**Kick-off: cordless tracked pool cleaner**

We are to develop a battery-powered tracked robot that scrubs and vacuums the floor, walls and waterline of a home pool. Our customer is a pool-equipment group that sells under several labels. It reviews our supply contract each year on the return rate, so its service desks must be able to change worn parts with ordinary hand tools. Each label has its own accent colour on the front and top.

Plan for 60,000 a year.

**What it has to do**
- Clean a pool of 12 x 6 m, 2 m deep, floor and walls, on one charge. Running time is 2.5 hours.
- Draw 10.5 m³ of water an hour.
- Hold at least 2.5 litres of debris, up to 1.5 kg wet, and keep back grit down to 0.2 mm.
- Let the owner empty it at the poolside without turning it over.
- Drain by itself once it is out of the water.

**Limits**
- No more than 430 mm wide, 410 mm long and 275 mm high, to suit the group's storage caddy.
- No more than 10 kg dry.
- The owner lifts it out full of water, with a pull of 150 N, up and forward.
- Sealing to IP68 at the depth of the pool. The water is chlorinated or salted, at 10 to 35 °C. The robot also stands in the sun.
- It charges from the group's present charger: 29.4 V, 3 A. Its plug is 16 mm round with a 3 mm key groove, and takes two 2.5 mm pins, 7 mm apart.
- It must not hang on main drain covers or steps.

**Our side**
We mould plastics and assemble appliances. The line works with screwdrivers and small presses. We can't weld housings and we have no paint shop.

## Design

**What the pool asks for**

The floor is 72 m² and the walls are another 72 m². Two brush halves of 125 mm sweep 250 mm. At 11 m/min that is 2.75 m² a minute, so one pass takes 52 minutes and 2.5 hours allow nearly three. That leaves room for overlap and turning, and I fix the speed there.

Three load cases matter: 150 N on the handle, 20 kPa of water on anything dry at 2 m, and the wall, where the robot has to hang on by itself.

**Nearly weightless, held by its own jet**

The pump blows upward out of the top, so its thrust presses the tracks onto whatever they stand on. Through an annulus of about 2,340 mm², 10.5 m³/h leaves at 1.25 m/s: 2.9 kg/s x 1.25 m/s = 3.6 N. The robot may therefore weigh only a newton or two under water. I estimate 1.3 N, which needs a friction coefficient of 1.3 / 3.6 = 0.36 to hang still. Climbing at full speed adds about 1.6 N of drag and needs 0.8, which wet rubber on smooth tile may not give. The control must therefore climb at half speed: the drag falls to 0.4 N, 0.47 is enough, and one pass of the pool takes 79 minutes instead of 52, so 2.5 hours allow nearly two. These figures are still to be tested.

Air in the sealed unit gives most of the lift. Six foam floats trim it: two in the nose, two beside the sealed unit and two in the side covers. Other hollows flood.

**One dry box, not five**

Two gearmotors, a pump motor, a battery and a board have to stay dry. Sealed one by one, the motors and battery fill only about 0.5 litre, and every can needs its own gland. One box of 204 x 92 x 133 mm, flange aside, displaces about 2.4 litres, has one gasket, and saves about 2 litres of foam.

It is PC-ABS, with walls of 4 mm and a floor of 3 mm. Since we can't weld, a 3 mm silicone cord squeezed by 22% and 14 rim screws close it. Three shafts leave through lip seals.

The pump motor loses about 10 W (50 W in, 40 W at the shaft). A 3 mm aluminium plate and a heat pad pass this into the lid, which the pumped water cools. At 2.1 K/W the plate runs 21 K over the water, or 56 °C in the warmest pool.

**The way of the water**

Debris enters through the floor, lifts two silicone flaps and stays in a basket with 180 µm cloth. The flaps fall shut when the pump stops. A filter reached from below would mean turning over a robot that pulls 150 N, so the basket lifts out through a rear lid. Two more flaps under the floor let the hull drain.

The pump has much flow and little head: about 0.03 bar, or 0.31 m. Its specific speed is 3,500 x √0.0029 / 0.31^0.75, about 450, which is far into the range of axial impellers. A radial one loses. Four blades in PA6-GF30 advance 42.5 mm a turn, or 2.5 m/s, twice the speed that the flow needs. The hydraulic power is 8.7 W (0.0029 m³/s x 3,000 Pa), so 40 W at the shaft allows an efficiency as low as 22%.

**Two motors for tracks and brushes**

A separate brush motor would add a fourth drive and another seal. I allow each brush half 0.3 N m at 58 rpm, under 2 W, and take it from the front wheel. The price is that the brush stands still whenever the track does.

The motor shaft lies 91.7 mm from the front axle. A 17-tooth pinion of module 1.5 would need a wheel gear of 105 teeth to reach it, 158 mm across and larger than the wheel's 143 mm rim. A 40-tooth idler bridges the gap to a 44-tooth gear. With the 60:1 gearhead the ratio is 155:1, and the wheel turns at 22.5 rpm.

Each gearmotor gives 0.7 N m. The brush takes 0.3. Drag at 11 m/min is about 1.6 N, and with the weight on a wall both tracks need 3 N, or 0.05 N m at each pinion. The other 0.35 N m is for seals, bushes and track. The electronics limit the peak to 2 N m, or 157 N on a pinion tooth and 44 MPa at its root. Acetal carries that for short spells, and it takes up little water.

An Oldham coupling and a 608 bearing separate the shaft from the gearhead. Wheels and idlers run wet on HDPE bushes that screw off when worn.

The tracks are EPDM of 80 Shore A, moulded 10 mm short of their 873 mm path. The stretch tensions them without a tensioner. It also draws the front wheel toward its idler, so I set the idler 0.4 mm further off.

**Shell, handle and colour**

At 60,000 a year the large pieces are injection moulded with 0.7° of draft on most faces. The front, rear, side and wheel covers are ASA for the sun. Chassis and side covers need slides, because the gear cases face sideways and the side covers' lips overhang. Tracks, brush sleeves and flaps are press-moulded, motor brackets are stamped, and the shafts are turned from 316.

Front trim, lid trim and grille are separate pieces in coloured ASA, and the flow guide under the grille is coloured ABS, so a label changes four pieces and needs no paint.

The handle is a PC-ABS channel on six 3.5 mm screws. Its grip lies 30 mm ahead of the front pair. Of the 150 N, 106 N pulls upward. If the handle levers about its middle pair, 35 mm further back, each front screw carries 106 x 65 / 35 / 2 = 98 N. Each enters its boss by 13 mm.

**Power and leads**

A 29.4 V charger means seven lithium cells in series. Two in parallel, of 3.5 Ah each, give 25.2 V x 7.0 Ah = 176 Wh. Cells of 3.2 Ah would give 161 Wh, which at 65 W lasts 2.48 hours and just misses the 2.5. Motor and battery leads stay inside the box. Three leads with sealed M8 plugs run to the button, the charging socket and the sensor module. No cable crosses a moving joint.

**Building it and opening it again**

The box is built and air-tested on the bench, then screwed to the chassis from below. The nose floats, the basket and the rear cover follow. The top is built complete, held above while its three leads are plugged in, and screwed on from below. Brushes, gears, side covers, wheels and tracks go on from outside.

So service starts from outside as well. The two wheel covers of a side prise off, and the track is eased over the side cover's lips. A new brush takes longer: both tracks and both front wheels come off first. Behind them two nuts free the brush axle, with a key in its end. The grille prises out, and the impeller lifts through the hole.

**Check against the brief**

- Size: met, 385 x 370 x 246 mm over wheel covers, brush and charging cap, where 430 x 410 x 275 is allowed. The third row of cells makes it 389 mm long, still within 410.
- Mass: met, with an allowance of 8.5 kg out of 10. My sum of the pieces is 7.5 kg, and the floats are sized for that sum. If the allowance is used up, the robot is about 10 N too heavy to climb and needs a litre more foam.
- Pool on one charge: to be tested. The area leaves time to spare, but climbing, steering and the waterline are unproven.
- Running time: not shown with new cells, missed as they age. 176 Wh / 65 W = 2.7 hours, but the 65 W is still to be measured, and once the cells have lost 8% of their capacity it is less than 2.5. Before release the pack must get a third row of cells: 25.2 V x 10.5 Ah / 65 W = 4.1 hours. The cells add about 0.3 kg and make the box 19 mm deeper; hull and basket leave no room for that, so the robot must grow by as much in length, with tracks and floats sized anew.
- Flow: to be tested. I expect about a quarter to enter through seams and not through the inlet.
- Debris: met, about 2.8 litres against 2.5. With 1.5 kg each hook of the basket's lid carries 7.4 N, and its two ribs see 7.4 x 80 / 81 = 7 MPa, where ABS yields at about 40.
- Grit of 0.2 mm: missed. The 180 µm cloth stops it, but water that slips through seams, or under the basket where it rests unsealed round the inlet duct, is not filtered. Before release the basket must be sealed to the duct and the seams closed, but for a vent at the top with a flap that suction shuts: 0.13 litre of air trapped in the shell would cancel the 1.3 N that keep the robot down. Still to be worked out are a seal soft enough for the lid to press the basket onto it, and the size of the vent. Flow, flooding and draining must be tested with these seals in place. Neither these seals and the vent nor the third row of cells are in the model yet: it still has two rows, the shorter hull, an unsealed basket and open seams.
- Emptying: met, from above.
- Draining: to be tested.
- Lifting: to be tested at 150 N.
- IP68: to be tested. Every box gets an air test.
- Water and sun: to be tested. The gears run in pool water, so grit will wear them. The handle is PC-ABS, lid and window are PC, and the charging cap is PP. All weather worse than ASA and need UV-stabilised grades.
- Charger and accent colours: met in the sizes given. The socket's bore is 16.4 mm at its narrowest, its rib 2.6 mm at its widest, and two 2.5 mm pins stand 7 mm apart. The groove's depth and the polarity must still be asked of the group. Four pieces carry the colour.
- Hand tools: met for tracks, brushes, gears, screwed bushes and impeller. Drawing the four bushes that snap into the chassis walls is to be tested. Missed for a new battery or shaft seal, which also needs an air test. The group must say whether its desks will take a tester or exchange the whole sealed unit, which comes out with hand tools.
- Drain covers and steps: to be tested. The floor clears by 18 mm and the side walls by 14 mm, and two rollers reach down to 7 mm.

The brush reaches only 0.6 mm past the floor, about the tolerance of the rubber, so a short sleeve may barely touch. The fins must become longer by that tolerance and an allowance for wear, and the 0.3 N m be checked anew. There is no emergency stop. The button cuts all drives.

design.py (build123d, millimetres) builds the pieces and their assembly, and ends with product, the parts list, where each made piece names the folder of its shop programs. Its other words: bodies: what moves as one, the first standing still; joins: how the copies of a body hold; joints: a tree, each at 0 in the pose drawn; after: joints that move first; holds_by: the pair that keeps a setting, or hand, or load; stops: copies that meet at the end of a range; couples: gears, screws, belts and cables; rolls: how it runs on the floor; cables: drawn only; order: each copy with the way it comes from, and how far; show: about six seconds of the product at work; comes_out: pulls right out; along: threaded on before the wire is fixed; limbs: a latch, tab or flap that bends as part of its piece; carries: the load of its use; yearly: how many are made in a year; spec: the ratings, loads, sizes and flows of such a product; drives: what moves each axis; tools: tool points with their payload. Part 1 of 3:

FILE: design.py
"""Cordless tracked pool cleaner: two tracks, a split front brush, a sealed three-motor unit and a lift-out filter basket."""

import math
from functools import cache

from build123d import *

# X runs across the robot, Y to the rear. Wheels, gears and side covers are built along Z, outward from the face of the chassis' side wall.

DRAFT = 0.7
WALL, HULL = 2.6, 3.0  # covers; chassis and motor box
SIDES = (1, -1)

# Running gear
AXLE_Y, AXLE_Z = 95, 85
SIDE = 140  # outer face of the chassis' side wall
CASE_R, CASE_H = 80, 8  # the flange round the gears
RIM_R, TRACK_IN, TRACK_PITCH_R, TRACK_BACK, TRACK_R = 71.5, 76.5, 78.5, 80.5, 85
TRACK_FROM, TRACK_TO = 10, 47
TREAD_RIBS, TRACK_TEETH, CLEATS = 66, 46, 26
TRACK_HALF = AXLE_Y - 2.5  # drawn as moulded, in 80 Shore A and 10 mm short: the wheels stretch it by more than its length scatters
WEB_FROM, WEB_TO, RIM_TO = 11.5, 14.5, 45
RIM_IN, SPOKES, FLOOD_R = RIM_R - 2.9, 13, 44
POST_D, POST_H, POST_SLOT, BUSH_D, BUSH_H = 19.6, 22, 3.2, 24.4, 36.3
CAP_R, CAP_TOP, PETALS = 75.5, 52.5, 5
PANEL_EARS = [(y, AXLE_Z + z) for y in (-48, 48) for z in (-55, 55)]
PANEL_FOOT, PANEL_TOP, PANEL_HALF = 5, 49, RIM_R - 0.5

# Gear train
MODULE, BACKLASH = 1.5, 0.3
TRACK_PULL = 0.4  # the taut track draws the front wheel this far toward its drive idler, which stands off by as much
PINION_TEETH, DRIVE_IDLER_TEETH, WHEEL_TEETH, BRUSH_IDLER_TEETH, BRUSH_TEETH = 17, 40, 44, 18, 17
GEAR_FROM, GEAR_TO = 2.5, 10.5
STUD_D, STUD_FLAT, STUD_H, STUD_FLOOR = 11, 4.5, 5.5, 2
JOURNAL_D, WALL_BORE, THRUST, HUB_FROM, HUB_TO = 16, 19.4, 1, 1.25, 9.15
PINION_SEAT, BRUSH_SEAT = 4, 2.5  # the wall's thickness at these bushes
MOTOR_AT = (-8, 56)
GEARHEAD = 60

# Brushes
BRUSH_AT = (-137, 52)
BRUSH_R, SLEEVE_R, CORE_R, FINS = 52.6, 35, 32, 24  # each fin bends by 0.6 as it passes the floor
BRUSH_FROM, BRUSH_TO, CORE_FLANGE = 6, 131, 2
SLITS = (17, 46.5, 76, 105.5)
BRUSH_AXLE_D, BRUSH_AXLE_SHOULDER, BRUSH_AXLE_END, BRUSH_THREAD, RELIEF_D = 8, 142.5, 150.5, 5, 3.9
HEX_AF, KEYS, CORE_SPOKES = 13, 4, 6
KEY_AF, KEY_DEEP, KEY_DRILL = 2.5, 3, 4.5  # socket for a hexagon key in each end of the axle
SUPPORT_SCREWS = [(s * 10, -139) for s in SIDES]

# Chassis
FLOOR, ROOF, BAY_X, SKIRT, CHEEK_FOOT = 18, 126, 137, 112, 14
TUB = [(-210, ROOF), (-124, ROOF, 8), (-81.5, 76, 45), (-80.8, FLOOR, 10), (129, FLOOR, 12), (169.1, 62, 45), (171.2, 230), (-210, 230)]  # its section
INLETS = [(s * 35, 64) for s in SIDES]
DRAINS = [(s * 66, 106) for s in SIDES]
PORT_W, PORT_L, PEG_Y, PEGS = 58, 28, -20, (-22, 0, 22)  # an opening under a flap, and the flap's pegs
DUCT_Y, DUCT_W, DUCT_L, DUCT_TOP = 60, 136, 40, 42
ROLLERS, ROLLER_R = (-58, 104), 9
PIN_D, PIN_L, CRADLE_SCREW, CRADLE_EAR = 4, 24, 19, 5
FLOATS, FLOAT_Z, FLOAT_H, FLOAT_FLOOR, FLOAT_KEY = [(s * 76, -94) for s in SIDES], 116, 31, 22, (26, 16)
SIDE_FLOAT, SIDE_FLOAT_X, SIDE_FLOAT_T = (-74, 28, 29, 86), 119, 33  # front, rear, foot and top; middle; thickness
FLANGE_X = 143.6
FRONT_SCREWS = [(s * FLANGE_X, y) for s in SIDES for y in (-70, -14)]
NOSE_SCREWS = [(s * 104, -156) for s in SIDES]
REAR_SCREWS = [(s * FLANGE_X, y) for s in SIDES for y in (14, 56)]
TAIL_SCREWS = [(s * 36, 149) for s in SIDES]  # under the lid

# Skin. A crease is the control polygon (x, y, z) of its right half, from the open end round to the middle.
BODY_X, NOSE_Y, TAIL_Y, SEAM, SEAM_GAP, DECK, LID_Z = 148, -172, 172.6, 1, 2, 200, 176
NOSE = [
    [(156, 30, 100), (156, -60, 100), (156, -95, 100), (156, -120, 100), (156, -140, 100), (156, -155, 100), (156, -170, 100), (154, -181, 100), (125, -181, 100), (60, -181, 100)],
    [(154, 30, 181), (154, -60, 181), (154, -95, 180.5), (154, -118, 173), (154, -137, 160), (154, -152, 147), (154, -166, 135), (153, -177, 127), (120, -177, 127), (60, -177, 127)],
    [(136.5, 30, 191.5), (137, -60, 191.5), (137.5, -97, 191), (136.5, -121, 180), (129.5, -142, 161.5), (121.5, -155, 147.5), (114.5, -165.5, 137), (106, -170, 134.5), (92, -170.5, 135), (50, -170.5, 135)],
    [(135.3, 30, 197), (135.6, -60, 197), (135.8, -97, 196.3), (133.8, -121, 188), (126.3, -142.3, 168.5), (118.3, -155.3, 154), (111.5, -165.3, 143), (104, -169.2, 140.5), (91, -169.7, 141.5), (50, -169.7, 141.5)],
    [(133, 30, DECK), (133, -60, DECK), (132.5, -95, DECK), (129, -113, DECK), (120, -124, DECK), (111, -129, DECK), (104, -131.5, DECK), (98, -132.8, DECK), (88, -133.5, DECK), (50, -133.5, DECK)],
]
HUMP = [
    [(97.5, 29, 190), (99.5, -30, 190), (100.5, -75, 190), (100, -104, 190), (94, -127, 190), (70, -130, 190), (30, -130, 190)],
    [(96.5, 29, 221), (98.5, -30, 221.5), (99.5, -72, 221.5), (98.5, -97, 218), (91, -111, 211.5), (69, -113, 211), (30, -113, 211)],
    [(85.5, 29, 227.6), (86.5, -30, 228), (87.5, -68, 227.5), (86.5, -90, 223), (82, -103, 219.5), (66, -107, 218.5), (28, -107, 218.5)],
    [(73.5, 29, 230.3), (74.5, -30, 230.3), (75, -64, 228.7), (74, -85, 226), (71, -98, 224), (60, -102.5, 224), (26, -102.5, 224)],
    [(58, 29, 232), (58, -30, 232), (58, -56, 232), (57, -70, 232), (54, -82, 232), (46, -88, 232), (20, -88, 232)],
]
PLATEAU_PLAN = [(-63, 45), (-70, -70), (-70, -130), (70, -130), (70, -70), (63, 45)]
PLATEAU = [(50, 229), (0, 229), (-45, 229), (-85, 226), (-135, 217)]  # its line along Y
TONGUE = [(74.5, 30), (77.5, -45), (82, -94, 1.5), (87.5, -62, 40), (85, 30)]
HANDLE = [  # lower edge, outer and inner edge of its top, foot of its inner wall
    [(132.7, SEAM, 200.3), (132.7, -60, 200.3), (132.3, -97, 200.3), (129, -120, 200.3), (114, -140, 202), (91, -150, 205.3), (58, -153.5, 208.5), (22, -154.5, 210)],
    [(114, SEAM, 219.8), (116, -55, 219.8), (115.5, -91, 219.8), (113.5, -114, 219.8), (103, -133, 220.5), (84, -142, 222.5), (55, -145.5, 224.8), (21, -146.5, 226)],
    [(97.6, SEAM, 221.5), (99.8, -52, 222), (100.5, -88, 222), (99.5, -109, 222), (94, -124, 222.3), (79, -131.5, 223.5), (52, -134.5, 225.2), (20, -135.5, 226.2)],
    [(97.5, SEAM, 217.8), (99.7, -52, 218.3), (100.4, -88, 218), (98.9, -108.7, 205), (92.8, -122.8, 204), (78, -129.7, 206.5), (51.5, -132.7, 208.5), (20, -133.7, 210)],
]
HANDLE_SCREWS = [(s * x, y) for s in SIDES for x, y in ((109, -16), (109.5, -76), (108, -111))]
VENT_AT, HANDLE_SLOT, TOP_SLOT = (106, -104), (51, -139), (57, -99)
LID = [
    [(148, -10, LID_Z), (148, 40, LID_Z), (145, 74, LID_Z), (136, 102, LID_Z), (122, 125, LID_Z), (104, 143, LID_Z), (80, 154, LID_Z), (40, 159, LID_Z)],
    [(147.7, -10, 185), (147.5, 38, 184), (144, 73, 181), (135, 101, 179.8), (120.8, 123.8, 179.5), (103, 141.7, 179.5), (79, 152.5, 179.5), (40, 157.5, 179.5)],
    [(136.5, -10, 191.8), (136, 36, 190.5), (134, 69, 186), (127, 96, 183), (114.5, 118, 182), (98, 135, 182), (75, 145, 182), (38, 150, 182)],
    [(135.3, -10, 197.3), (134.5, 33, 196.3), (131.5, 65, 191), (123.5, 92, 187), (111, 114, 186), (95, 130.5, 186), (73, 140.5, 186), (37, 145, 186)],
    [(114.3, -10, 220.2), (112.5, 24, 217.5), (106.5, 55, 210.5), (100, 84, 202.5), (94, 104, 197), (84, 113, 196), (62, 118, 196.5), (30, 120, 197)],
    [(97.3, -10, 221.7), (95.8, 22, 219.8), (91, 52, 214), (85, 80, 207), (80, 98, 202.5), (72, 103, 202.5), (55, 105, 203.5), (26, 106, 204)],
    [(86, -10, 227.6), (85, 18, 225.8), (79.5, 48, 220.5), (73.5, 76, 214), (69.5, 93, 209.7), (63, 95, 210), (47, 96, 211), (22, 96.5, 211.5)],
    [(74.2, -10, 230.3), (73.3, 16, 229), (67.5, 44, 224.3), (61, 68, 219), (56.5, 82, 215.7), (52, 83.5, 215.8), (41, 84.5, 216.4), (20, 85, 216.8)],
    [(63, -10, 231.3), (62, 10, 231.3), (60, 18, 231.3), (56, 24, 231.3), (51, 28, 231.3), (45, 30, 231.3), (35, 31, 231.3), (17, 31, 231.3)],
]
LID_TRIM_SCREWS = [((s * x, y), seat) for s in SIDES for x, y, seat in ((78.8, 13, 217.5), (36, 90.5, 204))]
TAIL = [  # behind the wheels
    [(156, -10, 100), (156, 40, 100), (156, 85, 100), (156, 125, 100), (156, 155, 100), (155, 178, 100), (125, 181, 100), (50, 181, 100)],
    [(151, -10, 160), (151, 40, 160), (152, 86, 166), (153, 124, 163), (153, 155, 146), (152, 175, 118), (120, 177, 112), (50, 177, 112)],
    [(x - 1 if x > 140 else x, y, LID_Z - 0.1) for x, y, _ in LID[0]],
]
TAIL_TOP = TAIL[-1][0][2]
LID_SEAT, EDGE_DRAFT = 4.2, 3  # the rear cover's flat under the lid, at its widest, and the blunt edge inside it
CATCH_Z, CATCH_T, CATCH_GAP, CATCH_OPEN = 163, 1.6, 0.9, 7
LIP_KNEE, LIP_Z, LIP_GAP, LIP_END = 159, 150, 9, 1.2  # the catch flares off the rear cover to take a fingertip

# Front window
SCOOP = [(-106, 206), (-79, 155, 17), (79, 155, 17), (106, 206)]
SCOOP_BACK, TRIM_W, TRIM_T, TRIM_TOP = -119, 8, 2.2, 196
TRIM_FACE = [(-167.6, 145), (-127, 212)]
TRIM_WING = [(92, -136), (92, SCOOP_BACK), (82, SCOOP_BACK)]  # its upper ends turn in over the window
WINDOW = [
    [(101, -110, 157), (100, -135, 157), (88, -150, 157), (68, -157, 157), (30, -157.5, 157)],
    [(99, -110, 181), (98, -131, 181), (86, -146, 181), (66, -152.5, 181), (30, -153.3, 181)],
    [(95, -110, 192.5), (94, -128, 191), (84, -142, 188.5), (64, -148.5, 186.7), (30, -149.3, 186.5)],
    [(82, -110, 194), (80, -123, 192.5), (72, -131, 190), (56, -134, 188.5), (28, -134, 188)],
    [(76, -110, 200), (73, -115, 200), (66, -118, 200), (52, -119, 200), (26, -119, 200)],
]
WINDOW_SCREWS, SENSOR_SCREWS = [(s * 62, 173) for s in SIDES], [(s * 46, 173.5) for s in SIDES]
LAMP_Z, LAMP_PITCH, LAMPS, LAMP_D = 173.5, 12.4, 5, 4
SENSOR_FRONT, SENSOR_DEPTH, SENSOR_BOARD = -148, 14, (72, 15)
INFRARED = [(s * LAMP_PITCH / 2, 0) for s in SIDES]  # emitter and receiver, between the lamps

# Top
PUMP_Y, GRILLE_R, BORE_R, GRILLE_SEAT, GRILLE_TOP = -17.5, 31.5, 28, 229.4, 232.5
BUTTON_AT, BUTTON_D, BUTTON_TOP, WELL_Z, BUTTON_TRAVEL = (-56.5, -73), 24, 232, 220, 1.5
SOCKET_AT, SOCKET_Z, SOCKET_TOP, SOCKET_EAR = (56.5, -73), 216, 237, 21
SOCKET_THREAD, SOCKET_PITCH, SOCKET_RUN, THREAD_GRIP = 24, 3, -10.5, 0.6  # a moulded thread, where it starts and how deep it engages
CHARGE_CAP_D, FLUTES, CAP_SEAL = 30, 24, (SOCKET_THREAD + 0.4, 1.5)
HINGE_X, HINGE_Y, HINGE_Z, LID_OPEN = 58, -36, 215, 100
NECK_IN, NECK_OUT, ARM_SCREW = 42.5, 50.5, 8.5  # the hinge arm's swan neck

# Sealed unit
BOX_Y, BOX_W, BOX_L, BOX_R = -28, 196, 84, 10  # inside, at the flange
BOX_FLOOR, BOX_RIM, BOX_TOP, BOSS_TOP, BOX_WALL = 30, 100, 163, 41, 4
BOX_PLAN = [(i * BOX_W / 2, BOX_Y + j * BOX_L / 2, BOX_R) for i, j in ((1, 1), (-1, 1), (-1, -1), (1, -1))]
GROOVE_OUT, CORD, GROOVE_DEEP = 4.5, 3, 2.35
RIM_SCREWS = [(s * x, BOX_Y + y) for s in SIDES for x, y in ((21, 53), (63, 53), (103, 47), (109, 0), (103, -47), (63, -53), (21, -53))]
RIM_PEGS = [(84, BOX_Y + 53), (-42, BOX_Y - 53)]
FEET, FOOT_D = [(s * 90, y) for s in SIDES for y in (-33, 3)], 8
MOTOR_X, BEARING_X, SHAFT_END, BOSS_D = 67, 101, 134, 30.4
MOTOR_HOLES, MOTOR_PCD = (-90, -30, 30, 90), 31  # face of a 37 mm gearmotor
BRACKET_T, BRACKET_W, BRACKET_UP, BRACKET_FOOT = 2, 40, 21, 17
PILOT_HOLE, MOTOR_HOLE, PLATE_R = 12.1, 3.3, 6  # in both kinds of motor mount
BRACKET_SCREWS = [(s * (MOTOR_X + 11.5), MOTOR_AT[0] + k * 14.5) for s in SIDES for k in SIDES]
BEARING_W, RING_SEAT, DRIVE_SEAL, PUMP_SEAL = 7, 23.5, (8, 24, 7), (5, 15, 6)
SHAFT_D, SQUARE, SQUARE_L, SQUARE_TAPER, COLLAR_D, COLLAR_L, STUB_L = 8, 6, 16, 0.55, 10, 3, 9
MOTOR_SHAFT_D, MOTOR_SHAFT_L, FLAT_DEEP = 6, 15, 0.5
COUPLING_D, COUPLING_L, COUPLING_HUB, SET_SCREW_L = 20, 22, 7.5, 6
COUPLING_X = MOTOR_X + MOTOR_SHAFT_L - COUPLING_HUB
BATTERY, BATTERY_Y = (131, 38, 68), -49.5
STRAP_T, STRAP_W, STRAP_X, STRAP_END, STRAP_SCREW = 1, 14, 65.7, 83, 76
PAD = (120, 14, 3)
PLATE, HEAT_PAD, PAD_GAP = (108, 78, 3), (104, 74, 1), 0.85
PLATE_TOP = BOX_TOP - HULL - PAD_GAP
PUMP_FACE, PUMP_PCD, PEG_HOLE, SINK_D, PAD_HOLE = PLATE_TOP - PLATE[2], 25, 3.2, 6.8, 8
PLATE_PUMP = (0, PUMP_Y - BOX_Y)  # these three from the plate's middle
PLATE_SCREWS = [(i * 44, j * 28) for i in SIDES for j in SIDES]
PLATE_PEGS = [(s * 26, PLATE_PUMP[1]) for s in SIDES]
SEAL_Z, IMPELLER_Z, BLADES = 162, 181, 4
GUIDE_Z, GUIDE_TOP, VANE_FOOT = 178, 221.5, 212
GUIDE_SCREWS = [(i * 30, PUMP_Y + j * 24) for i in SIDES for j in SIDES]
BULKHEADS, VALVE_AT = [(80, -52), (-80, -52), (-80, -4)], (80, -4)
LEAD_D, PLUG_FOOT, PLUG_L, GROMMET_HOLE = 3.6, 9, 30, 11
BOARD_Z, BOARD_W, BOARD_L, BOARD_T, BOARD_NOTCH = 138, 184, 72, 1.6, (48, 49)
BOARD_SCREWS = [(i * 60, BOX_Y + j * 31) for i in SIDES for j in SIDES]
SOCKETS = {"battery": (14, -54), "left": (42, -1), "right": (-42, -1), "pump": (42, -34), "charge": (80, -28), "button": (-80, -28), "sensor": (-60, -18)}

# Filter basket
BASKET_PLAN = [(125, 130, 38), (-125, 130, 38), (-125, 31, 12), (125, 31, 12)]
BASKET_FLOOR, BASKET_TOP, BASKET_WALL, BASKET_DRAFT, FLAP_Z, HOOK_Y, HOOK_Z = 29, 172, 2.2, 0.8, 70, 68, 154
PANE_W, PANE_ROWS, WALL_MESH, LID_MESH = 41, ((42, 96), (102, 150)), (47, 116, 0.3), (206, 31, 0.3)
GRIP_Y, GRIP_TOP, GRIP_SILL, LID_ROWS, CLOTH_R = 78, 203, 178.4, (-26, 26), 4


def tan(degrees):
    return math.tan(math.radians(degrees))


def polar(r, degrees, at=(0, 0)):
    return at[0] + r * math.cos(math.radians(degrees)), at[1] + r * math.sin(math.radians(degrees))


def outline(corners, inset=0.0):
    """A closed wire through corners (x, y) or (x, y, radius), moved inward by inset."""
    points = [Vector(c[0], c[1]) for c in corners]
    turn = math.copysign(1, sum(a.cross(b).Z for a, b in zip(points, points[1:] + points[:1])))
    spans = []
    for k, p in enumerate(points):
        u, v = (p - points[k - 1]).normalized(), (points[(k + 1) % len(points)] - p).normalized()
        n, m = (Vector(-w.Y, w.X) * turn for w in (u, v))
        p = p + (n + m) * (inset / (1 + n.dot(m)))
        if len(corners[k]) < 3:
            spans.append((p, None, p))
            continue
        r = corners[k][2] - inset * math.copysign(1, u.cross(v).Z * turn)
        half = math.acos(u.dot(v)) / 2
        spans.append((p - u * r * math.tan(half), p + (v - u).normalized() * r * (1 / math.cos(half) - 1), p + v * r * math.tan(half)))
    edges = []
    for (a, mid, b), after in zip(spans, spans[1:] + spans[:1]):
        edges += [Edge.make_three_point_arc(a, mid, b)] if mid is not None else []
        edges.append(Edge.make_line(b, after[0]))
    return Wire(edges)


def oblong(w, l, r=0, at=(0, 0)):
    return [(at[0] + i * w / 2, at[1] + j * l / 2, r)[:3 if r else 2] for i, j in ((1, 1), (-1, 1), (-1, -1), (1, -1))]


def prism(corners, z0, z1, draft=DRAFT, inset=0.0, on=Plane.XY):
    """The outline at z0, drawn to z1 and narrowing by the draft."""
    ends = [Pos(0, 0, z) * outline(corners, inset + abs(z - z0) * tan(draft)) for z in (z0, z1)]
    return on.location * (Solid.make_loft(ends, ruled=True) if draft else Solid.extrude(Face(ends[0]), (0, 0, z1 - z0)))


def cone(d, z0, z1, at=(0, 0), draft=DRAFT, on=Plane.XY):
    """A boss or hole, d across at z0 and narrowing toward z1 by the draft."""
    h, base = abs(z1 - z0), Plane((*at, z0), x_dir=(1, 0, 0), z_dir=(0, 0, z1 - z0))
    return on.location * (Solid.make_cone(d / 2, d / 2 - h * tan(draft), h, base) if draft else Solid.make_cylinder(d / 2, h, base))


def rod(d, z0, z1, at=(0, 0), on=Plane.XY):
    return cone(d, z0, z1, at, 0, on)


def block(x0, x1, y0, y1, z0, z1):
    return Solid.make_box(abs(x1 - x0), abs(y1 - y0), abs(z1 - z0), Plane((min(x0, x1), min(y0, y1), min(z0, z1))))


def turned(corners, at=(0, 0)):
    """A profile of (r, z) revolved about Z."""
    return Pos(*at) * Solid.revolve(Face(Plane.XZ * outline(corners)), 360, Axis.Z)


def around(shape, count, start=0.0):
    return [Rot(0, 0, start + 360 * k / count) * shape for k in range(count)]


def sector(r0, r1, angle, z0, z1):
    """A window between two radii, the angle wide about +X."""
    return Pos(0, 0, z0) * Rot(0, 0, -angle / 2) * Solid.revolve(Face(Plane.XZ * outline([(r0, 0), (r1, 0), (r1, z1 - z0), (r0, z1 - z0)])), angle, Axis.Z)


def both(*shapes):
    """The shapes and their mirror images on the other side of the robot."""
    return [*shapes, *(s.mirror(Plane.YZ) for s in shapes)]


def thread_turns(root, crest, z, turns):
    """The ridge of the socket's or the cap's thread, from the radius of its root to that of its crest."""
    wide, shoulder = 0.35 + abs(crest - root) * tan(30), crest + math.copysign(0.05, root - crest)
    section = Face(Wire.make_polygon([(root, 0, -wide), (shoulder, 0, -0.38), (crest, 0, 0), (shoulder, 0, 0.38), (root, 0, wide)]))
    half = Solid.sweep(section, Wire([Edge.make_helix(SOCKET_PITCH, SOCKET_PITCH / 2, root)]), is_frenet=True)
    return [Pos(0, 0, z + k * SOCKET_PITCH / 2) * Rot(0, 0, 180 * k) * half for k in range(2 * turns)]


def curve(points):
    """The smooth line that a control polygon guides."""
    inner = list(range(1, len(points) - 2))
    return Edge.make_bspline(points, [0] * 3 + inner + [len(points) - 2] * 3, 2)


def crease(half):
    return curve([*half, *((-x, y, z) for x, y, z in reversed(half))])


def skin(creases):
    """A solid ruled from crease to crease, shut across its open end."""
    lines = [crease(half) for half in creases]
    return Solid.make_loft([Wire([line, Edge.make_line(line @ 1, line @ 0)]) for line in lines], ruled=True)


def moulding(creases):
    """A U-shaped solid whose section has a corner on each crease."""
    lines = [crease(half) for half in creases]
    faces = [Face.make_surface_from_curves(a, b) for a, b in zip(lines, lines[1:] + lines[:1])]
    faces += [Face(Wire.make_polygon([line @ end for line in lines])) for end in (0, 1)]
    return Solid(Shell(faces)).fix()


def inward(creases, wall, capped=True):
    """The creases of the face that lies one wall inside. The first keeps its height; so does the last, unless a flat top caps it."""
    if not wall:
        return creases
    grid = [[Vector(*p) for p in half] for half in creases]
    hand = math.copysign(1, grid[0][-1].Y - grid[0][0].Y)
    result = []
    for i, row in enumerate(grid):
        path = [row[0] * 2 - row[1], *row, Vector(-row[-1].X, row[-1].Y, row[-1].Z)]
        moved = []
        for j, p in enumerate(row):
            along = (path[j + 1] - path[j]).normalized() + (path[j + 2] - path[j + 1]).normalized()
            normals = [(along * hand).cross(grid[k + 1][j] - grid[k][j]).normalized() for k in (i - 1, i) if 0 <= k < len(grid) - 1]
            if len(normals) == 1 and not (i and capped):
                step = Vector(normals[0].X, normals[0].Y) / (1 - normals[0].Z ** 2)
            else:
                n, m = (*normals, Vector(0, 0, 1))[:2]
                step = (n + m) / (1 + n.dot(m))
            moved.append((p.X - wall * step.X, p.Y - wall * step.Y * bool(j), p.Z - wall * step.Z))
        result.append(moved)
    return result


def raised(half, dz):
    return [(x, y, z + dz) for x, y, z in half]


def stadium(r, y=AXLE_Y):
    """The outline round both axles, as seen from the side."""
    arcs = [Edge.make_three_point_arc((s * y, AXLE_Z - s * r), (s * (y + r), AXLE_Z), (s * y, AXLE_Z + s * r)) for s in SIDES]
    return Wire([*arcs, Edge.make_line(arcs[0] @ 1, arcs[1] @ 0), Edge.make_line(arcs[1] @ 1, arcs[0] @ 0)])


def drum(r0, x0, r1, x1):
    """The room inside that outline, from one x to another."""
    return Solid.make_loft([Plane.YZ.offset(x) * stadium(r) for r, x in ((r0, x0), (r1, x1))], ruled=True)


SUBTRACT, INTERSECT = Mode.SUBTRACT, Mode.INTERSECT
FROM_SIDE = Plane.YZ  # (y, z) drawn along x
FROM_FRONT = Plane((0, 0, 0), x_dir=(-1, 0, 0), z_dir=(0, 1, 0))  # (-x, z) drawn along y
PILOT = {2.9: 2.3, 3.5: 2.75, 4.2: 3.3}  # for thread-forming screws
CLEAR = {2.9: 3.3, 3.5: 4.0, 4.2: 4.7}


def pilot(screw, mouth, end, at, on=Plane.XY):
    """The cored hole in a screw boss."""
    return cone(PILOT[screw] + 0.1, mouth, end, at, 0.55, on)


def keyed_bore(d, flat, end, mouth):
    """A shaft with one flat, or its cored seat: to size at its end, with draft toward its mouth."""
    return cone(d, end, mouth, draft=-0.55) - prism(oblong(d, 2 * d, 0, (flat + d / 2, 0)), end, mouth, 0.55)


# Covers

def above_plateau(depth=0.0):
    """All that lies over the sunk panel of the top, lowered by depth."""
    line = curve([(-120, y, z - depth) for y, z in PLATEAU])
    top = [line @ 1, Vector(-120, PLATEAU[-1][0], 260), Vector(-120, PLATEAU[0][0], 260), line @ 0]
    return Solid.extrude(Face(Wire([line, *Wire.make_polygon(top, close=False).edges()])), (240, 0, 0))


def scoop(grown=0.0):
    """The recess in the nose that takes the window."""
    back = [(-200, 140), (SCOOP_BACK + grown - 15 * tan(DRAFT), 140), (SCOOP_BACK + grown + 90 * tan(DRAFT), 245), (-200, 245)]
    return prism(SCOOP, -190, -100, 0, -grown, FROM_FRONT) & prism(back, -130, 130, 0, on=FROM_SIDE)


def skirt(wall):
    """What the upright sides, lip and tail of the covers enclose."""
    plan = oblong(2 * BODY_X + 1, TAIL_Y - NOSE_Y, 1.5 if wall < 1 else 0, (0, (TAIL_Y + NOSE_Y) / 2))
    return prism(plan, SKIRT - 2 * bool(wall), 240, 0.6, wall)


def wheel_arches():
    return both(drum(CASE_R + 0.3, BAY_X - 0.5, CASE_R + 0.3, 160))


@cache
def front_body(wall):
    """The front cover as a solid, or what lies one wall inside it."""
    with BuildPart() as hump:
        add(skin(inward(HUMP, wall)))
        add(above_plateau(wall) if wall else above_plateau() & prism(PLATEAU_PLAN, 215, 240, -25, 14 * tan(25)), mode=SUBTRACT)
    with BuildPart() as body:
        add(skin(inward(NOSE, wall)))
        add(skirt(wall), mode=INTERSECT)
        add(hump.part)
        add(scoop(wall), mode=SUBTRACT)
        add(cone(BUTTON_D + 0.6 + 2 * wall, WELL_Z - wall, 240, BUTTON_AT, -DRAFT), mode=SUBTRACT)
        add(cone(CHARGE_CAP_D + 4 + 2 * wall, 224.5 - wall, 240, SOCKET_AT, -12), mode=SUBTRACT)
    return body.part


def front_of_seam(gap=0.0):
    """The front cover's share of the top: up to the seam, and a tongue round the grille. The lid needs the whole gap only above its hinge."""
    edge = [(SEAM + gap / 4, 90), (SEAM + gap / 4, HINGE_Z - 3), (SEAM + gap, HINGE_Z + 10), (SEAM + gap, 233)] if gap else [(SEAM, 90), (SEAM, 233)]
    return prism([(-200, 233), (-200, 90), *edge], -170, 170, 0, on=FROM_SIDE) + rod(2 * (GRILLE_R + 3.5 + gap * 0.6), 215, 250, (0, PUMP_Y))


def lip_opening():
    return prism([(-BAY_X - 0.4, 100), (BAY_X + 0.4, 100), (BAY_X, ROOF), (-BAY_X, ROOF)], -180, -160, 0, on=FROM_FRONT)


def hinge_bosses():
    return [(s * HINGE_X + k * CRADLE_SCREW, HINGE_Y) for s in SIDES for k in SIDES]


def socket_bosses():
    return [(SOCKET_AT[0] + k * SOCKET_EAR, SOCKET_AT[1]) for k in SIDES]


@cache
def make_front_cover():
    seat, pin_top = AXLE_Z + CASE_R, HINGE_Z + PIN_D / 2
    with BuildPart() as bosses:
        add([cone(6.4, seat, 190, at, -DRAFT) for at in FRONT_SCREWS])
        add([cone(7, ROOF + HULL, 175, at, -DRAFT) for at in NOSE_SCREWS])
        add([cone(6, pin_top, 230, at, -DRAFT) for at in hinge_bosses()])
        add([cone(6, SOCKET_Z, 230, at, -DRAFT) for at in socket_bosses()])
        add(both(*(prism(oblong(2, 9, 0, (HINGE_X + k * 9, HINGE_Y)), pin_top, 230, -DRAFT) for k in SIDES)))  # keep the hinge pins down
        add(both(prism(oblong(2.4, 10, 0, (HINGE_X, -6)), HINGE_Z + 4, 230, -DRAFT)))  # stops of the open lid
        add(front_body(WALL / 2), mode=INTERSECT)
    with BuildPart() as tongue:
        add(skin(inward(HUMP, -0.9)))
        add(prism(TONGUE, 221, 235, 0), mode=INTERSECT)
    with BuildPart() as cover:
        add(front_body(0))
        add(both(tongue.part))
        add(front_body(WALL), mode=SUBTRACT)
        add(bosses.part)
        add(front_of_seam(), mode=INTERSECT)
        add([lip_opening(), *wheel_arches()], mode=SUBTRACT)
        add([cone(6, seat, seat + 2, at, -DRAFT) for at in FRONT_SCREWS])
        add(turned([(12.6, 223), (14.6, 223), (14.5, 228.7), (13.8, 229.7), (12.7, 229.7)], BUTTON_AT))
        add(cone(2 * GRILLE_R + 3, GRILLE_SEAT, 225, (0, PUMP_Y)))
        add(rod(2 * BORE_R + 4.4, 220, 240, (0, PUMP_Y)), mode=SUBTRACT)
        add([rod(12.3, 210, 225, BUTTON_AT), rod(SOCKET_THREAD + 0.6, 215, 230, SOCKET_AT)], mode=SUBTRACT)
        add(prism(oblong(10, 2.6, 1, TOP_SLOT), 216, 230, 0), mode=SUBTRACT)
        add([rod(CLEAR[3.5], DECK - 5, DECK + 1, at) for at in HANDLE_SCREWS], mode=SUBTRACT)
        add([rod(d, SCOOP_BACK - 2, SCOOP_BACK + 5, at, FROM_FRONT) for d, at in back_wall_holes()], mode=SUBTRACT)
        add([pilot(2.9, seat, seat + 16, at) for at in FRONT_SCREWS], mode=SUBTRACT)
        add([pilot(3.5, ROOF + HULL, ROOF + HULL + 24, at) for at in NOSE_SCREWS], mode=SUBTRACT)
        add([pilot(2.9, pin_top, 225.5, at) for at in hinge_bosses()] + [pilot(2.9, SOCKET_Z, 224.3, at) for at in socket_bosses()], mode=SUBTRACT)
    return cover.part


def back_wall_holes():
    """For the window's screws and the sensor lead."""
    return [(CLEAR[3.5], at) for at in WINDOW_SCREWS] + [(GROMMET_HOLE, (0, LAMP_Z))]


def handle_section(wall):
    """The handle's creases, one wall inside its outer face."""
    return inward(HANDLE, wall, capped=False)


@cache
def make_handle():
    with BuildPart() as bosses:
        add([cone(7, DECK, 226, at, -DRAFT) for at in HANDLE_SCREWS])
        add([prism(oblong(1.6, 40, 0, (x, -143)), 212, 230, -DRAFT) for x in (-66, -36, -12, 12, 36, 66)])
        add(prism(oblong(280, 1.4, 0, (0, SEAM - 2.5)), DECK + 0.3, 230, -DRAFT))  # shuts the channel, or the pump would draw through it
        mid = handle_section(WALL / 2)
        add(moulding(mid + [[(x, y, DECK - 3) for x, y, _ in mid[k]] for k in (3, 0)]), mode=INTERSECT)
    with BuildPart() as handle:
        add(moulding(HANDLE + handle_section(WALL)[::-1]))
        add(bosses.part)
        add([pilot(3.5, DECK, 216.5, at) for at in HANDLE_SCREWS], mode=SUBTRACT)
        add(both(rod(3.4, 214, 230, VENT_AT), prism(oblong(7, 2.2, 1, HANDLE_SLOT), 220, 230, 0)), mode=SUBTRACT)
    return handle.part


@cache
def tail_body(wall):
    creases = inward(TAIL, wall, capped=False)
    if wall:
        creases[-1] = [tuple(b + 0.05 * (b - a) for a, b in zip(p, q))[:2] + (LID_Z,) for p, q in zip(*creases[-2:])]
    return skin(creases) & skirt(wall)


def tail_y(z):
    """Where the middle of the rear cover lies at a height."""
    (_, y0, z0), (_, y1, z1) = TAIL[1][-1], TAIL[2][-1]
    return y0 + (y1 - y0) * (z - z0) / (z1 - z0)


def basket_opening():
    """The way through the rear cover's top, which leaves a blunt edge where the wall lies flat."""
    deep = 2 * WALL
    upright = [raised(LID[0], -deep), LID[0]]
    foot, _ = inward(upright, LID_SEAT - deep * tan(EDGE_DRAFT), capped=False)
    _, top = inward(upright, LID_SEAT, capped=False)
    return skin([foot, top])


@cache
def make_rear_cover():
    seat, y = AXLE_Z + CASE_R, tail_y(CATCH_Z)
    with BuildPart() as cover:
        add(tail_body(0))
        add(tail_body(WALL), mode=SUBTRACT)
        add(basket_opening(), mode=SUBTRACT)
        add([block(-170, 170, -20, SEAM + 0.4, 90, 200), *wheel_arches()], mode=SUBTRACT)
        add([cone(6, seat, TAIL_TOP, at, -DRAFT) & tail_body(WALL / 4) for at in REAR_SCREWS])
        add([prism(oblong(20, 18, 4, (x, y + 4.5)), TAIL_TOP, TAIL_TOP - WALL, 0) & tail_body(WALL / 2) for x, y in TAIL_SCREWS])  # tabs
        add([rod(CLEAR[2.9], TAIL_TOP - 4, LID_Z, at) for at in TAIL_SCREWS], mode=SUBTRACT)
        add([pilot(2.9, seat, LID_Z, at) for at in REAR_SCREWS], mode=SUBTRACT)
        add(prism([(y - 1, CATCH_Z), (y + 1.8, CATCH_Z), (y + 1.6, CATCH_Z + 1), (y - 2.4, CATCH_Z + 5)], -7, 7, 0, on=FROM_SIDE))  # barb for the lid's catch
    return cover.part


@cache
def lid_body(wall):
    creases = inward(LID, wall)
    with BuildPart() as body:
        add(skin([raised(creases[0], -bool(wall)), *creases[1:]]))
        add(block(-100, 100, -20, 70, PLATEAU[0][1] - wall, 240) if wall else prism(oblong(128, 60, 8, (0, -4)), PLATEAU[0][1], 240, -35), mode=SUBTRACT)
        add([cone(6.6 + 2 * min(wall, 1.8), seat - wall * 0.8, 240, at, -DRAFT) for at, seat in LID_TRIM_SCREWS], mode=SUBTRACT)
    return body.part


def arm_screws():
    return [(s * HINGE_X + k * ARM_SCREW, HINGE_Y + NECK_OUT - 1.5) for s in SIDES for k in SIDES]


def catch_window():
    return block(-8, 8, 150, 220, CATCH_Z - 0.2, CATCH_Z + 7)


def catch_back():
    """The outer face of the catch as (y, z), from the end of its lip up to the lid."""
    end = tail_y(LIP_Z) + LIP_GAP + LIP_END
    return [(end, LIP_Z), (end - LIP_END * tan(EDGE_DRAFT), LIP_Z + LIP_END), *((tail_y(z) + CATCH_GAP + CATCH_T, z) for z in (LIP_KNEE + 1, LID_Z))]


@cache
def make_lid():
    tongue = [*catch_back(), (157, LID_Z + 3.5), (157, LID_Z), *((tail_y(z) + CATCH_GAP, z) for z in (LID_Z, LIP_KNEE)), (tail_y(LIP_Z) + LIP_GAP, LIP_Z)]
    with BuildPart() as lid:
        add(lid_body(0))
        add(lid_body(WALL), mode=SUBTRACT)
        add(front_of_seam(SEAM_GAP), mode=SUBTRACT)
        add(prism(tongue, -30, 30, 0, on=FROM_SIDE) & prism([(-12, LIP_Z - 1), (12, LIP_Z - 1), (16, LID_Z + 5), (-16, LID_Z + 5)], 150, 180, 0, on=FROM_FRONT))  # catch
        add(catch_window(), mode=SUBTRACT)
        add([cone(6, HINGE_Z + 1, 227.5, at, -DRAFT) for at in arm_screws()])
        add([prism(oblong(1.3, 14, 0, (s * 20, GRIP_Y)), GRIP_TOP, 225, -DRAFT) & lid_body(WALL / 2) for s in SIDES])  # hold the basket down against the flow
        add([pilot(2.9, HINGE_Z + 1, 226, at) for at in arm_screws()], mode=SUBTRACT)
        add([rod(CLEAR[2.9], seat - 4, seat + 1, at) for at, seat in LID_TRIM_SCREWS], mode=SUBTRACT)
    return lid.part


def lid_band(low, high):
    return moulding([raised(LID[6], low), raised(LID[6], high), raised(LID[7], high), raised(LID[7], low)])


@cache
def make_lid_trim():
    with BuildPart() as trim:
        add(lid_band(0.1, 2))
        add([cone(5.8, seat, seat + 14, at, -DRAFT) - lid_band(1, 20) for at, seat in LID_TRIM_SCREWS])
        add(block(-100, 100, -20, SEAM + SEAM_GAP, 200, 240), mode=SUBTRACT)
        add([pilot(2.9, seat, seat + 8.5, at) for at, seat in LID_TRIM_SCREWS], mode=SUBTRACT)
    return trim.part


def behind_trim_face(depth):
    (y0, z0), (y1, z1) = TRIM_FACE
    return prism([(y0 + depth, z0), (-100, z0), (-100, z1), (y1 + depth, z1)], -120, 120, 0, on=FROM_SIDE)


def liner(inset):
    """The trim's mouth, narrowing toward the rear."""
    return prism([(x * 1.1, 226) if z > 200 else (x, z, *r) for x, z, *r in SCOOP], -170, -110, DRAFT, inset - 0.3, FROM_FRONT)


@cache
def make_front_trim():
    with BuildPart() as trim:
        add(prism(SCOOP, -170, -120, 0, 0.2, FROM_FRONT) - behind_trim_face(WALL))
        add(liner(TRIM_W - TRIM_T))
        add(liner(TRIM_W), mode=SUBTRACT)
        add([prism(oblong(14, z - 154, 0, (x, (z + 170) / 2)), SCOOP_BACK - 2, SCOOP_BACK + 1, 0, on=FROM_FRONT) for x, z in WINDOW_SCREWS])  # tabs
        add(both(prism(TRIM_WING, 190, 200, 0) & prism([(-175, TRIM_TOP - 1), (SCOOP_BACK, TRIM_TOP - 1.7), (SCOOP_BACK, 200), (-175, 200)], 0, 120, 0, on=FROM_SIDE)))
        add(behind_trim_face(0), mode=INTERSECT)
        add(prism([(-175, 150), (SCOOP_BACK, 150), (SCOOP_BACK, TRIM_TOP + 0.6), (-175, TRIM_TOP - 0.4)], -120, 120, 0, on=FROM_SIDE), mode=INTERSECT)
        add([rod(CLEAR[3.5], SCOOP_BACK - 3, SCOOP_BACK + 1, at, FROM_FRONT) for at in WINDOW_SCREWS], mode=SUBTRACT)
    return trim.part


def lamp_places():
    return [((k - (LAMPS - 1) / 2) * LAMP_PITCH, LAMP_Z) for k in range(LAMPS)]


@cache
def window_body(wall):
    return skin(inward(WINDOW, wall))


@cache
def make_window():
    """Its black dye passes infrared."""
    rear, ear = SCOOP_BACK - 2, SENSOR_FRONT + SENSOR_DEPTH - 2
    with BuildPart() as bosses:
        add([cone(6.8, rear, -160, at, -DRAFT, FROM_FRONT) for at in WINDOW_SCREWS])
        add([cone(5.8, ear, -160, at, -DRAFT, FROM_FRONT) for at in SENSOR_SCREWS])
        add(window_body(1.2), mode=INTERSECT)
    with BuildPart() as window:
        add(window_body(0))
        add(window_body(2.4), mode=SUBTRACT)
        add(block(-110, 110, rear - 0.3, -100, 150, 210), mode=SUBTRACT)
        add(liner(TRIM_W + 0.2), mode=INTERSECT)
        add(bosses.part)
        add([pilot(3.5, rear, -150, at, FROM_FRONT) for at in WINDOW_SCREWS], mode=SUBTRACT)
        add([pilot(2.9, ear, -151, at, FROM_FRONT) for at in SENSOR_SCREWS], mode=SUBTRACT)
        add([rod(LAMP_D + 0.2, -160, -150, at, FROM_FRONT) for at in lamp_places()], mode=SUBTRACT)
        add(prism(oblong(46, 2.4, 1, (0, 166.5)), -160, -155, 0, on=FROM_FRONT), mode=SUBTRACT)  # the groove under the lamps
    return window.part


@cache
def make_grille():
    """Built on its seat. The bead snaps under the cover's collar; with the grille prised out, the impeller lifts out through the hole."""
    top, foot, bar = GRILLE_TOP - GRILLE_SEAT, 222 - GRILLE_SEAT, 1.4
    ring = [(BORE_R + 0.2, foot), (BORE_R + 1.8, foot), (BORE_R + 2.55, foot + 2), (BORE_R + 2.55, foot + 2.9), (BORE_R + 2.05, foot + 2.9), (BORE_R + 2.1, 0), (GRILLE_R, 0), (GRILLE_R - 0.1, top - 1), (GRILLE_R - 1, top), (BORE_R + 0.6, top), (BORE_R, top - 0.6)]
    with BuildPart() as grille:
        add(around(prism([(7, -bar / 2), (BORE_R + 1, -bar / 2), (BORE_R + 1, bar / 2), (7, bar / 2)], top - 0.6, -5), 6, 30))
        add(around(prism([(7, -0.62), (BORE_R - 0.9, -0.62), (BORE_R - 0.9, 0.62), (7, 0.62)], -4.9, VANE_FOOT - GRILLE_SEAT, 0.55), 6, 30))  # the spokes run on as vanes that take the swirl out of the jet
        add(around(prism(oblong(3, 1.2, 0, (BORE_R + 0.2, 0)), -4.9, foot - 3, 0.55), 6, 30))  # they key into the flow guide
        for r in (7.5, 19):
            hexagon = [polar(r, 30 + 60 * k) for k in range(6)]
            add(prism(hexagon, top - 0.6, -5, DRAFT, -bar / 2) - prism(hexagon, top, -6, -DRAFT, bar / 2))
        add(turned(ring))
    return grille.part


@cache
def make_button():
    """Built from its top downward; its socket is bonded to the switch's plunger."""
    r = BUTTON_D / 2
    with BuildPart() as button:
        add(turned([(0, 0), (r - 0.1, 0, 1.6), (r, -6), (r - 1.6, -6), (r - 1.7, -2), (6, -2), (5.9, -6), (4.55, -6), (4.52, -2), (0, -2)]))
        add(rod(11, -0.4, 1) - rod(8.4, -1, 2) - block(-2.2, 2.2, -8, 0, -1, 2), mode=SUBTRACT)
        add(block(-0.65, 0.65, -6, 0, -0.4, 1), mode=SUBTRACT)
    return button.part


@cache
def make_charge_cap():
    """Built from the socket's mouth. Its thread bears on the underside of the socket's, with 0.1 of side play, and is as deep as will strip off its core."""
    r, bore = CHARGE_CAP_D / 2, SOCKET_THREAD / 2 + 0.05
    with BuildPart() as cap:
        add(turned([(0, 1.2), (bore, 1.2), (bore + 0.16, -10), (bore + 0.6, -11), (r - 1, -11), (r - 1.2, 2.4), (r - 3, 4), (2, 4), (2, 6.5), (3.8, 6.5), (3.7, 7.8), (2.8, 8.6), (0, 8.6)]))
        add(around(turned([(0, -11), (1.3, -11), (1.1, 1.4), (0.3, 2.4), (0, 2.4)], (r - 1.3, 0)), FLUTES))
        add(thread_turns(bore + 0.4, SOCKET_THREAD / 2 - THREAD_GRIP, SOCKET_RUN + SOCKET_PITCH - 0.72 - THREAD_GRIP * tan(30), 2))
        add(cone(1.8, 1, 7), mode=SUBTRACT)  # cores the knob
    return cap.part


# Tracks, wheels and gears

def on_track(r, run):
    """A frame on the track's outline at radius r, a share of its length from the front: X along it, Y outward."""
    arc, s = math.pi * r, run * (4 * TRACK_HALF + 2 * math.pi * r)
    back = s >= 2 * TRACK_HALF + arc
    s -= back * (2 * TRACK_HALF + arc)
    along = min(max(s - arc / 2, 0), 2 * TRACK_HALF)
    return Rot(0, 0, 180 * back) * Pos(along - TRACK_HALF, 0) * Rot(0, 0, 90 - math.degrees((s - along) / r)) * Pos(0, r)


@cache
def make_track():
    high = TRACK_R - TRACK_BACK
    foot = Plane.XZ.offset(0.5) * outline(oblong(5, 33, 0, (0, (TRACK_FROM + TRACK_TO) / 2 - 0.5)))
    crest = Plane.XZ.offset(-high) * outline(oblong(2.2, 30.5, 0, (0, (TRACK_FROM + TRACK_TO) / 2 - 0.25)))
    rib = Solid.make_loft([foot, crest], ruled=True) + cone(3.6, TRACK_TO - 5, TRACK_TO - 0.8, (0, 0.7), 3)  # with the pip on its outer end
    deep = TRACK_PITCH_R - RIM_R
    groove = prism([(-4, -deep - 1), (4, -deep - 1), (2.2, TRACK_IN - TRACK_PITCH_R - 0.05), (-2.2, TRACK_IN - TRACK_PITCH_R - 0.05)], 0, 60, 0)
    with BuildPart() as teeth:
        with BuildSketch(Plane.XY.offset(WEB_TO + 0.5)):
            SlotCenterToCenter(2 * TRACK_HALF, 2 * TRACK_IN + 1)
            SlotCenterToCenter(2 * TRACK_HALF, 2 * RIM_R, mode=SUBTRACT)
        extrude(amount=RIM_TO - WEB_TO - 1)
        add([on_track(TRACK_PITCH_R, k / TRACK_TEETH) * groove for k in range(TRACK_TEETH)], mode=SUBTRACT)
    with BuildPart() as track:
        with BuildSketch(Plane.XY.offset(TRACK_FROM)):
            SlotCenterToCenter(2 * TRACK_HALF, 2 * TRACK_BACK)
            SlotCenterToCenter(2 * TRACK_HALF, 2 * TRACK_IN, mode=SUBTRACT)
        extrude(amount=TRACK_TO - TRACK_FROM)
        add([teeth.part, *(on_track(TRACK_BACK, k / TREAD_RIBS) * rib for k in range(TREAD_RIBS))])
    return track.part


def pitch_r(teeth):
    return MODULE * teeth / 2

def toothed(teeth, z0=GEAR_FROM, z1=GEAR_TO):
    """Involute teeth of 20 degrees, one of them on +X."""
    r = pitch_r(teeth)
    base, root, tip = r * math.cos(math.radians(20)), r - 1.25 * MODULE, r + MODULE
    involute = lambda radius: math.degrees(math.tan(a := math.acos(min(base / radius, 1))) - a)
    half = lambda radius: 90 / teeth - math.degrees(BACKLASH / 4 / r) + involute(r) - involute(radius)
    start, edges = max(base, root + 0.3), []
    for k in range(teeth):
        up, down = ([polar(q, 360 * k / teeth + s * half(q)) for q in (root, start, (2 * start + tip) / 3, tip)] for s in (-1, 1))
        edges += [Edge.make_line(*up[:2]), Edge.make_three_point_arc(*up[1:]), Edge.make_line(up[3], down[3]), Edge.make_three_point_arc(*down[:0:-1]), Edge.make_line(down[1], down[0])]
        edges.append(Edge.make_line(down[0], polar(root, 360 * (k + 1) / teeth - half(root))))
    return Solid.extrude(Face(Pos(0, 0, z0) * Wire(edges)), (0, 0, z1 - z0))


@cache
def make_wheel():
    """The same at all four corners."""
    lean, bore = (RIM_TO - WEB_TO) * tan(DRAFT), BUSH_D / 2 + 0.2
    hub_top = BUSH_H - 0.4
    section = [(bore, 1), (bore + 2.8, 1), (bore + 2.95, WEB_FROM), (TRACK_IN - 0.3, WEB_FROM), (TRACK_IN - 0.3, WEB_TO), (RIM_R, WEB_TO), (RIM_R - lean, RIM_TO),
               (RIM_IN + 0.3, RIM_TO), (RIM_IN - 0.3, RIM_TO - 1.6), (RIM_IN - 0.3, RIM_TO - 2.6), (RIM_IN + 0.4, RIM_TO - 2.6), (RIM_IN, WEB_TO), (bore + 3.2, WEB_TO), (bore + 2.9, hub_top), (bore + hub_top * tan(DRAFT), hub_top)]
    with BuildPart() as wheel:
        add(turned(section))
        add(around(sector(FLOOD_R, RIM_IN, 18, WEB_FROM, WEB_TO), SPOKES, 180 / SPOKES), mode=SUBTRACT)
        add(toothed(WHEEL_TEETH, WEB_FROM - 8, WEB_FROM + 1) - cone(57.6, 0, 14))
        add(around(prism([(RIM_R - 1, -2), (TRACK_IN - 0.5, -1.5), (TRACK_IN - 0.5, 1.5), (RIM_R - 1, 2)], WEB_TO - 0.5, RIM_TO - 1), CLEATS))
        add(around(prism([(bore + 1.5, -1.2), (RIM_R - 1.5, -1.2), (RIM_R - 1.5, 1.2), (bore + 1.5, 1.2)], WEB_TO - 0.5, 34), SPOKES))
    return wheel.part


@cache
def make_axle_bush():
    """Sits on a post of the chassis, keyed by two lugs."""
    r, post, lean = BUSH_D / 2, POST_D / 2 + 0.15, tan(DRAFT)
    with BuildPart() as bush:
        add(turned([(post, 0.2), (r, 0.2), (r + BUSH_H * lean, BUSH_H), (15.5, BUSH_H), (15.5, BUSH_H + 2.5), (r - 2.1, BUSH_H + 2.5), (r - 2.4, POST_H + 2.5),
                    (CLEAR[4.2] / 2, POST_H + 2.5), (CLEAR[4.2] / 2, POST_H), (post - POST_H * lean, POST_H)]))
        add(both(prism(oblong(4, POST_SLOT - 0.3, 0, (post - 1.4, 0)), POST_H + 0.5, POST_H - 2.7)))
    return bush.part


def petal(inset, z):
    """One of the large hollows of a wheel cover, along +X."""
    return Pos(0, 0, z) * outline([(2, 0, 8), (57, -27, 16), (66, 0, 22), (57, 27, 16)], inset)


def wedge(inset, z):
    """One of the small hollows between them."""
    return Pos(0, 0, z) * outline([(38, 0, 1), (64, -7, 2.4), (64, 7, 2.4)], inset)


@cache
def wheel_cover_body(wall):
    edge, spigot = CAP_TOP - 3.5, RIM_IN - 0.5
    with BuildPart() as body:
        with BuildSketch(Plane.XZ):
            with BuildLine():
                crown = ThreePointArc((0, CAP_TOP - wall), (35, CAP_TOP - 0.7 - wall), (68 - wall * 1.2, CAP_TOP - 2.6 - wall * 0.9))
                if wall:
                    Polyline(crown @ 1, (spigot - wall, edge - wall), (spigot + 0.2 - wall, 30), (0, 30), crown @ 0)
                else:
                    Polyline(crown @ 1, (CAP_R - 1.5, edge - 0.8), (CAP_R, edge - 2.2), (CAP_R, RIM_TO + 0.2), (spigot, RIM_TO + 0.2), (spigot - 0.1, RIM_TO - 2.7),
                             (spigot + 0.7, RIM_TO - 2.7), (spigot + 0.7, RIM_TO - 3.8), (spigot - 0.4, RIM_TO - 7), (0, RIM_TO - 7), crown @ 0)
            make_face()
        revolve(axis=Axis.Z)
        add(around(Solid.make_loft([petal(5.5 - wall * 0.5, CAP_TOP - 6.5 - wall), petal(-0.5 - wall * 0.5, CAP_TOP + 0.2 - wall * 0.9)], ruled=True), PETALS), mode=SUBTRACT)
        add(around(Solid.make_loft([wedge(0.8 - wall * 0.7, CAP_TOP - 5 - wall * 0.8), wedge(-0.4 - wall * 0.7, CAP_TOP)], ruled=True), PETALS, 180 / PETALS), mode=SUBTRACT)
    return body.part


@cache
def make_wheel_cover():
    """Its edge stands 4 over the teeth of the track, and keeps the track on."""
    with BuildPart() as cover:
        add(wheel_cover_body(0))
        add(wheel_cover_body(WALL), mode=SUBTRACT)
    return cover.part


def hourglass(z, waist, tip, half, nib):
    """The side cover's outline between the wheels."""
    edges = []
    for s in SIDES:
        edges += [Edge.make_three_point_arc((s * tip, -s * (half - nib), z), (s * waist, 0, z), (s * tip, s * (half - nib), z)),
                  *Wire.make_polygon([(s * tip, s * (half - nib), z), (s * tip, s * half, z), (-s * tip, s * half, z), (-s * tip, s * (half - nib), z)], close=False).edges()]
    return Wire(edges)


@cache
def side_cover_body(wall):
    """Along its upper and lower edge a lip stands over the teeth of the track, and guides its straight runs."""
    rows = [(PANEL_FOOT - bool(wall), 17, 54.5, PANEL_HALF, 4.5), (RIM_TO + 0.1, 16.4, 53.9, PANEL_HALF - 0.55, 3.5)]
    rows = [(z, waist - wall, tip - wall * 2.2, half - wall, nib - wall * 0.9) for z, waist, tip, half, nib in rows]
    lip = [(RIM_TO + 0.3, 16.4, 53.9, CAP_R, 8.55), (PANEL_TOP - 2.3, 16.35, 53.8, CAP_R - 0.05, 8.5), (PANEL_TOP, 13, 42, CAP_R - 1, 2)]
    face = [(PANEL_TOP - wall, 13 - wall * 0.4, 42 - wall * 0.4, PANEL_HALF - 1.5 - wall * 0.8, 2)]
    return Solid.make_loft([hourglass(*row) for row in rows + (face if wall else lip)], ruled=True)


@cache
def make_side_cover():
    with BuildPart() as cover:
        add(side_cover_body(0))
        add([prism(oblong(22, 11, 4, (y - math.copysign(5, y), z - AXLE_Z)), PANEL_FOOT, PANEL_FOOT + 2.5, 0) for y, z in PANEL_EARS])
        add(side_cover_body(WALL), mode=SUBTRACT)
        add(prism([(-47, 0), (47, 0), (43, WEB_FROM), (-43, WEB_FROM)], -40, 40, 0, on=FROM_SIDE), mode=SUBTRACT)  # the gears pass here
        add([rod(CLEAR[2.9], 0, 9, (y, z - AXLE_Z)) for y, z in PANEL_EARS], mode=SUBTRACT)
    return cover.part


@cache
def make_cover_float():
    """Pressed into the hollow of a side cover, clear of the gears.."""
    with BuildPart() as foam:
        add(side_cover_body(WALL - 0.2))
        add(prism(oblong(84, 2 * CASE_R), WEB_FROM + 1, RIM_TO - 0.5, 1), mode=INTERSECT)
    return foam.part


# Brushes

@cache
def make_brush_sleeve():
    length = BRUSH_TO - BRUSH_FROM
    cuts = [0, *(x - BRUSH_FROM + side for x in SLITS for side in (-0.6, 0.6)), length]
    fin = [(SLEEVE_R - 0.5, -0.95), (BRUSH_R, -0.5), (BRUSH_R, 0.5), (SLEEVE_R - 0.5, 0.95)]
    with BuildPart() as sleeve:
        add(rod(2 * SLEEVE_R, 0, length))
        add([f for z0, z1 in zip(cuts[::2], cuts[1::2]) for f in around(prism(fin, z0, z1, 0), FINS)])
        add(rod(2 * CORE_R, 0, length), mode=SUBTRACT)
        add(around(block(CORE_R - 1, CORE_R + 1.4, -1.6, 1.6, 0, length), KEYS), mode=SUBTRACT)
    return sleeve.part


def hexagon(across_flats):
    return [polar(across_flats / math.sqrt(3), 60 * k) for k in range(6)]


@cache
def make_brush_core():
    """Two make the core of one brush half."""
    length = (BRUSH_TO - BRUSH_FROM) / 2 - 0.3
    lean, bore = length * tan(0.55), BRUSH_AXLE_D / 2 + 0.15
    with BuildPart() as core:
        add(turned([(bore, -CORE_FLANGE), (SLEEVE_R + 2, -CORE_FLANGE), (SLEEVE_R + 2, 0), (CORE_R + 0.5, 0), (CORE_R + 0.5 - lean, length), (CORE_R - 3.2 + lean, length), (CORE_R - 3.2, 1), (10, 1), (9.75, 17), (bore, 17)]))
        add(around(prism([(CORE_R - 1, -1.55), (CORE_R + 1.3, -1.55), (CORE_R + 1.3, 1.55), (CORE_R - 1, 1.55)], -0.5, 45, 0.55), KEYS))
        add([prism(hexagon(HEX_AF + 0.3), -CORE_FLANGE, 14), *around(sector(13, CORE_R - 3.2, 38, -CORE_FLANGE, 1), CORE_SPOKES, 180 / CORE_SPOKES)], mode=SUBTRACT)
    return core.part


def idler(teeth):
    """The hub reaches under the teeth, so that their load does not cock the gear."""
    bore, rim = JOURNAL_D + 0.15, pitch_r(teeth) - 1.25 * MODULE - 2.8
    with BuildPart() as gear:
        add(toothed(teeth))
        if rim > bore:
            add(cone(2 * rim, GEAR_TO, GEAR_FROM + 3, draft=2), mode=SUBTRACT)
            add(around(block(bore / 2 + 1, rim + 1, -1, 1, GEAR_FROM + 2, GEAR_FROM + 5.8), 8))
        add([cone(bore + 5.4, GEAR_FROM, end) for end in (HUB_FROM, HUB_TO)])
        add([cone(bore, HUB_FROM, GEAR_TO, draft=-0.55), rod(JOURNAL_D + 3.6, HUB_TO, GEAR_TO)], mode=SUBTRACT)
    return gear.part


@cache
def make_idler_bush():
    """A wearing part, screwed on the flat of a stud: the idler runs on it and under its flange.."""
    r, under, top, floor = JOURNAL_D / 2, HUB_TO + 0.25, GEAR_TO + 0.1, STUD_H + STUD_FLOOR
    with BuildPart() as bush:
        add(turned([(CLEAR[3.5] / 2, 0.3), (r - 0.09, 0.3), (r, under), (r + 1.5, under), (r + 1.5, top), (STUD_D / 2, top), (STUD_D / 2 - 0.1, floor), (CLEAR[3.5] / 2, floor)]))
        add(keyed_bore(STUD_D + 0.1, STUD_FLAT + 0.05, STUD_H, 0), mode=SUBTRACT)
    return bush.part


def wall_bush(seat):
    """A wearing part, pressed into the chassis' wall until its bead springs out behind; four crush ribs take up the scatter. A gear runs in it and on its flange."""
    bore, r = JOURNAL_D / 2 + 0.15, WALL_BORE / 2 + 0.03
    with BuildPart() as bush:
        add(turned([(bore + 0.05, -seat - 1.6), (r - 0.4, -seat - 1.6), (r + 0.3, -seat - 0.3), (r + 0.3, -seat), (r, -seat), (r, 0), (r + 2, 0), (r + 2, THRUST), (bore + 0.4, THRUST), (bore, THRUST - 0.4)]))
        add(around(prism([(r - 0.5, -2.2), (r - 0.1, -2.2), (r + 0.2, -1.6), (r + 0.2, 0), (r - 0.5, 0)], -0.5, 0.5, 0, on=Plane.XZ), 4))
    return bush.part


@cache
def make_pinion_bush():
    return wall_bush(PINION_SEAT)


@cache
def make_brush_bush():
    return wall_bush(BRUSH_SEAT)
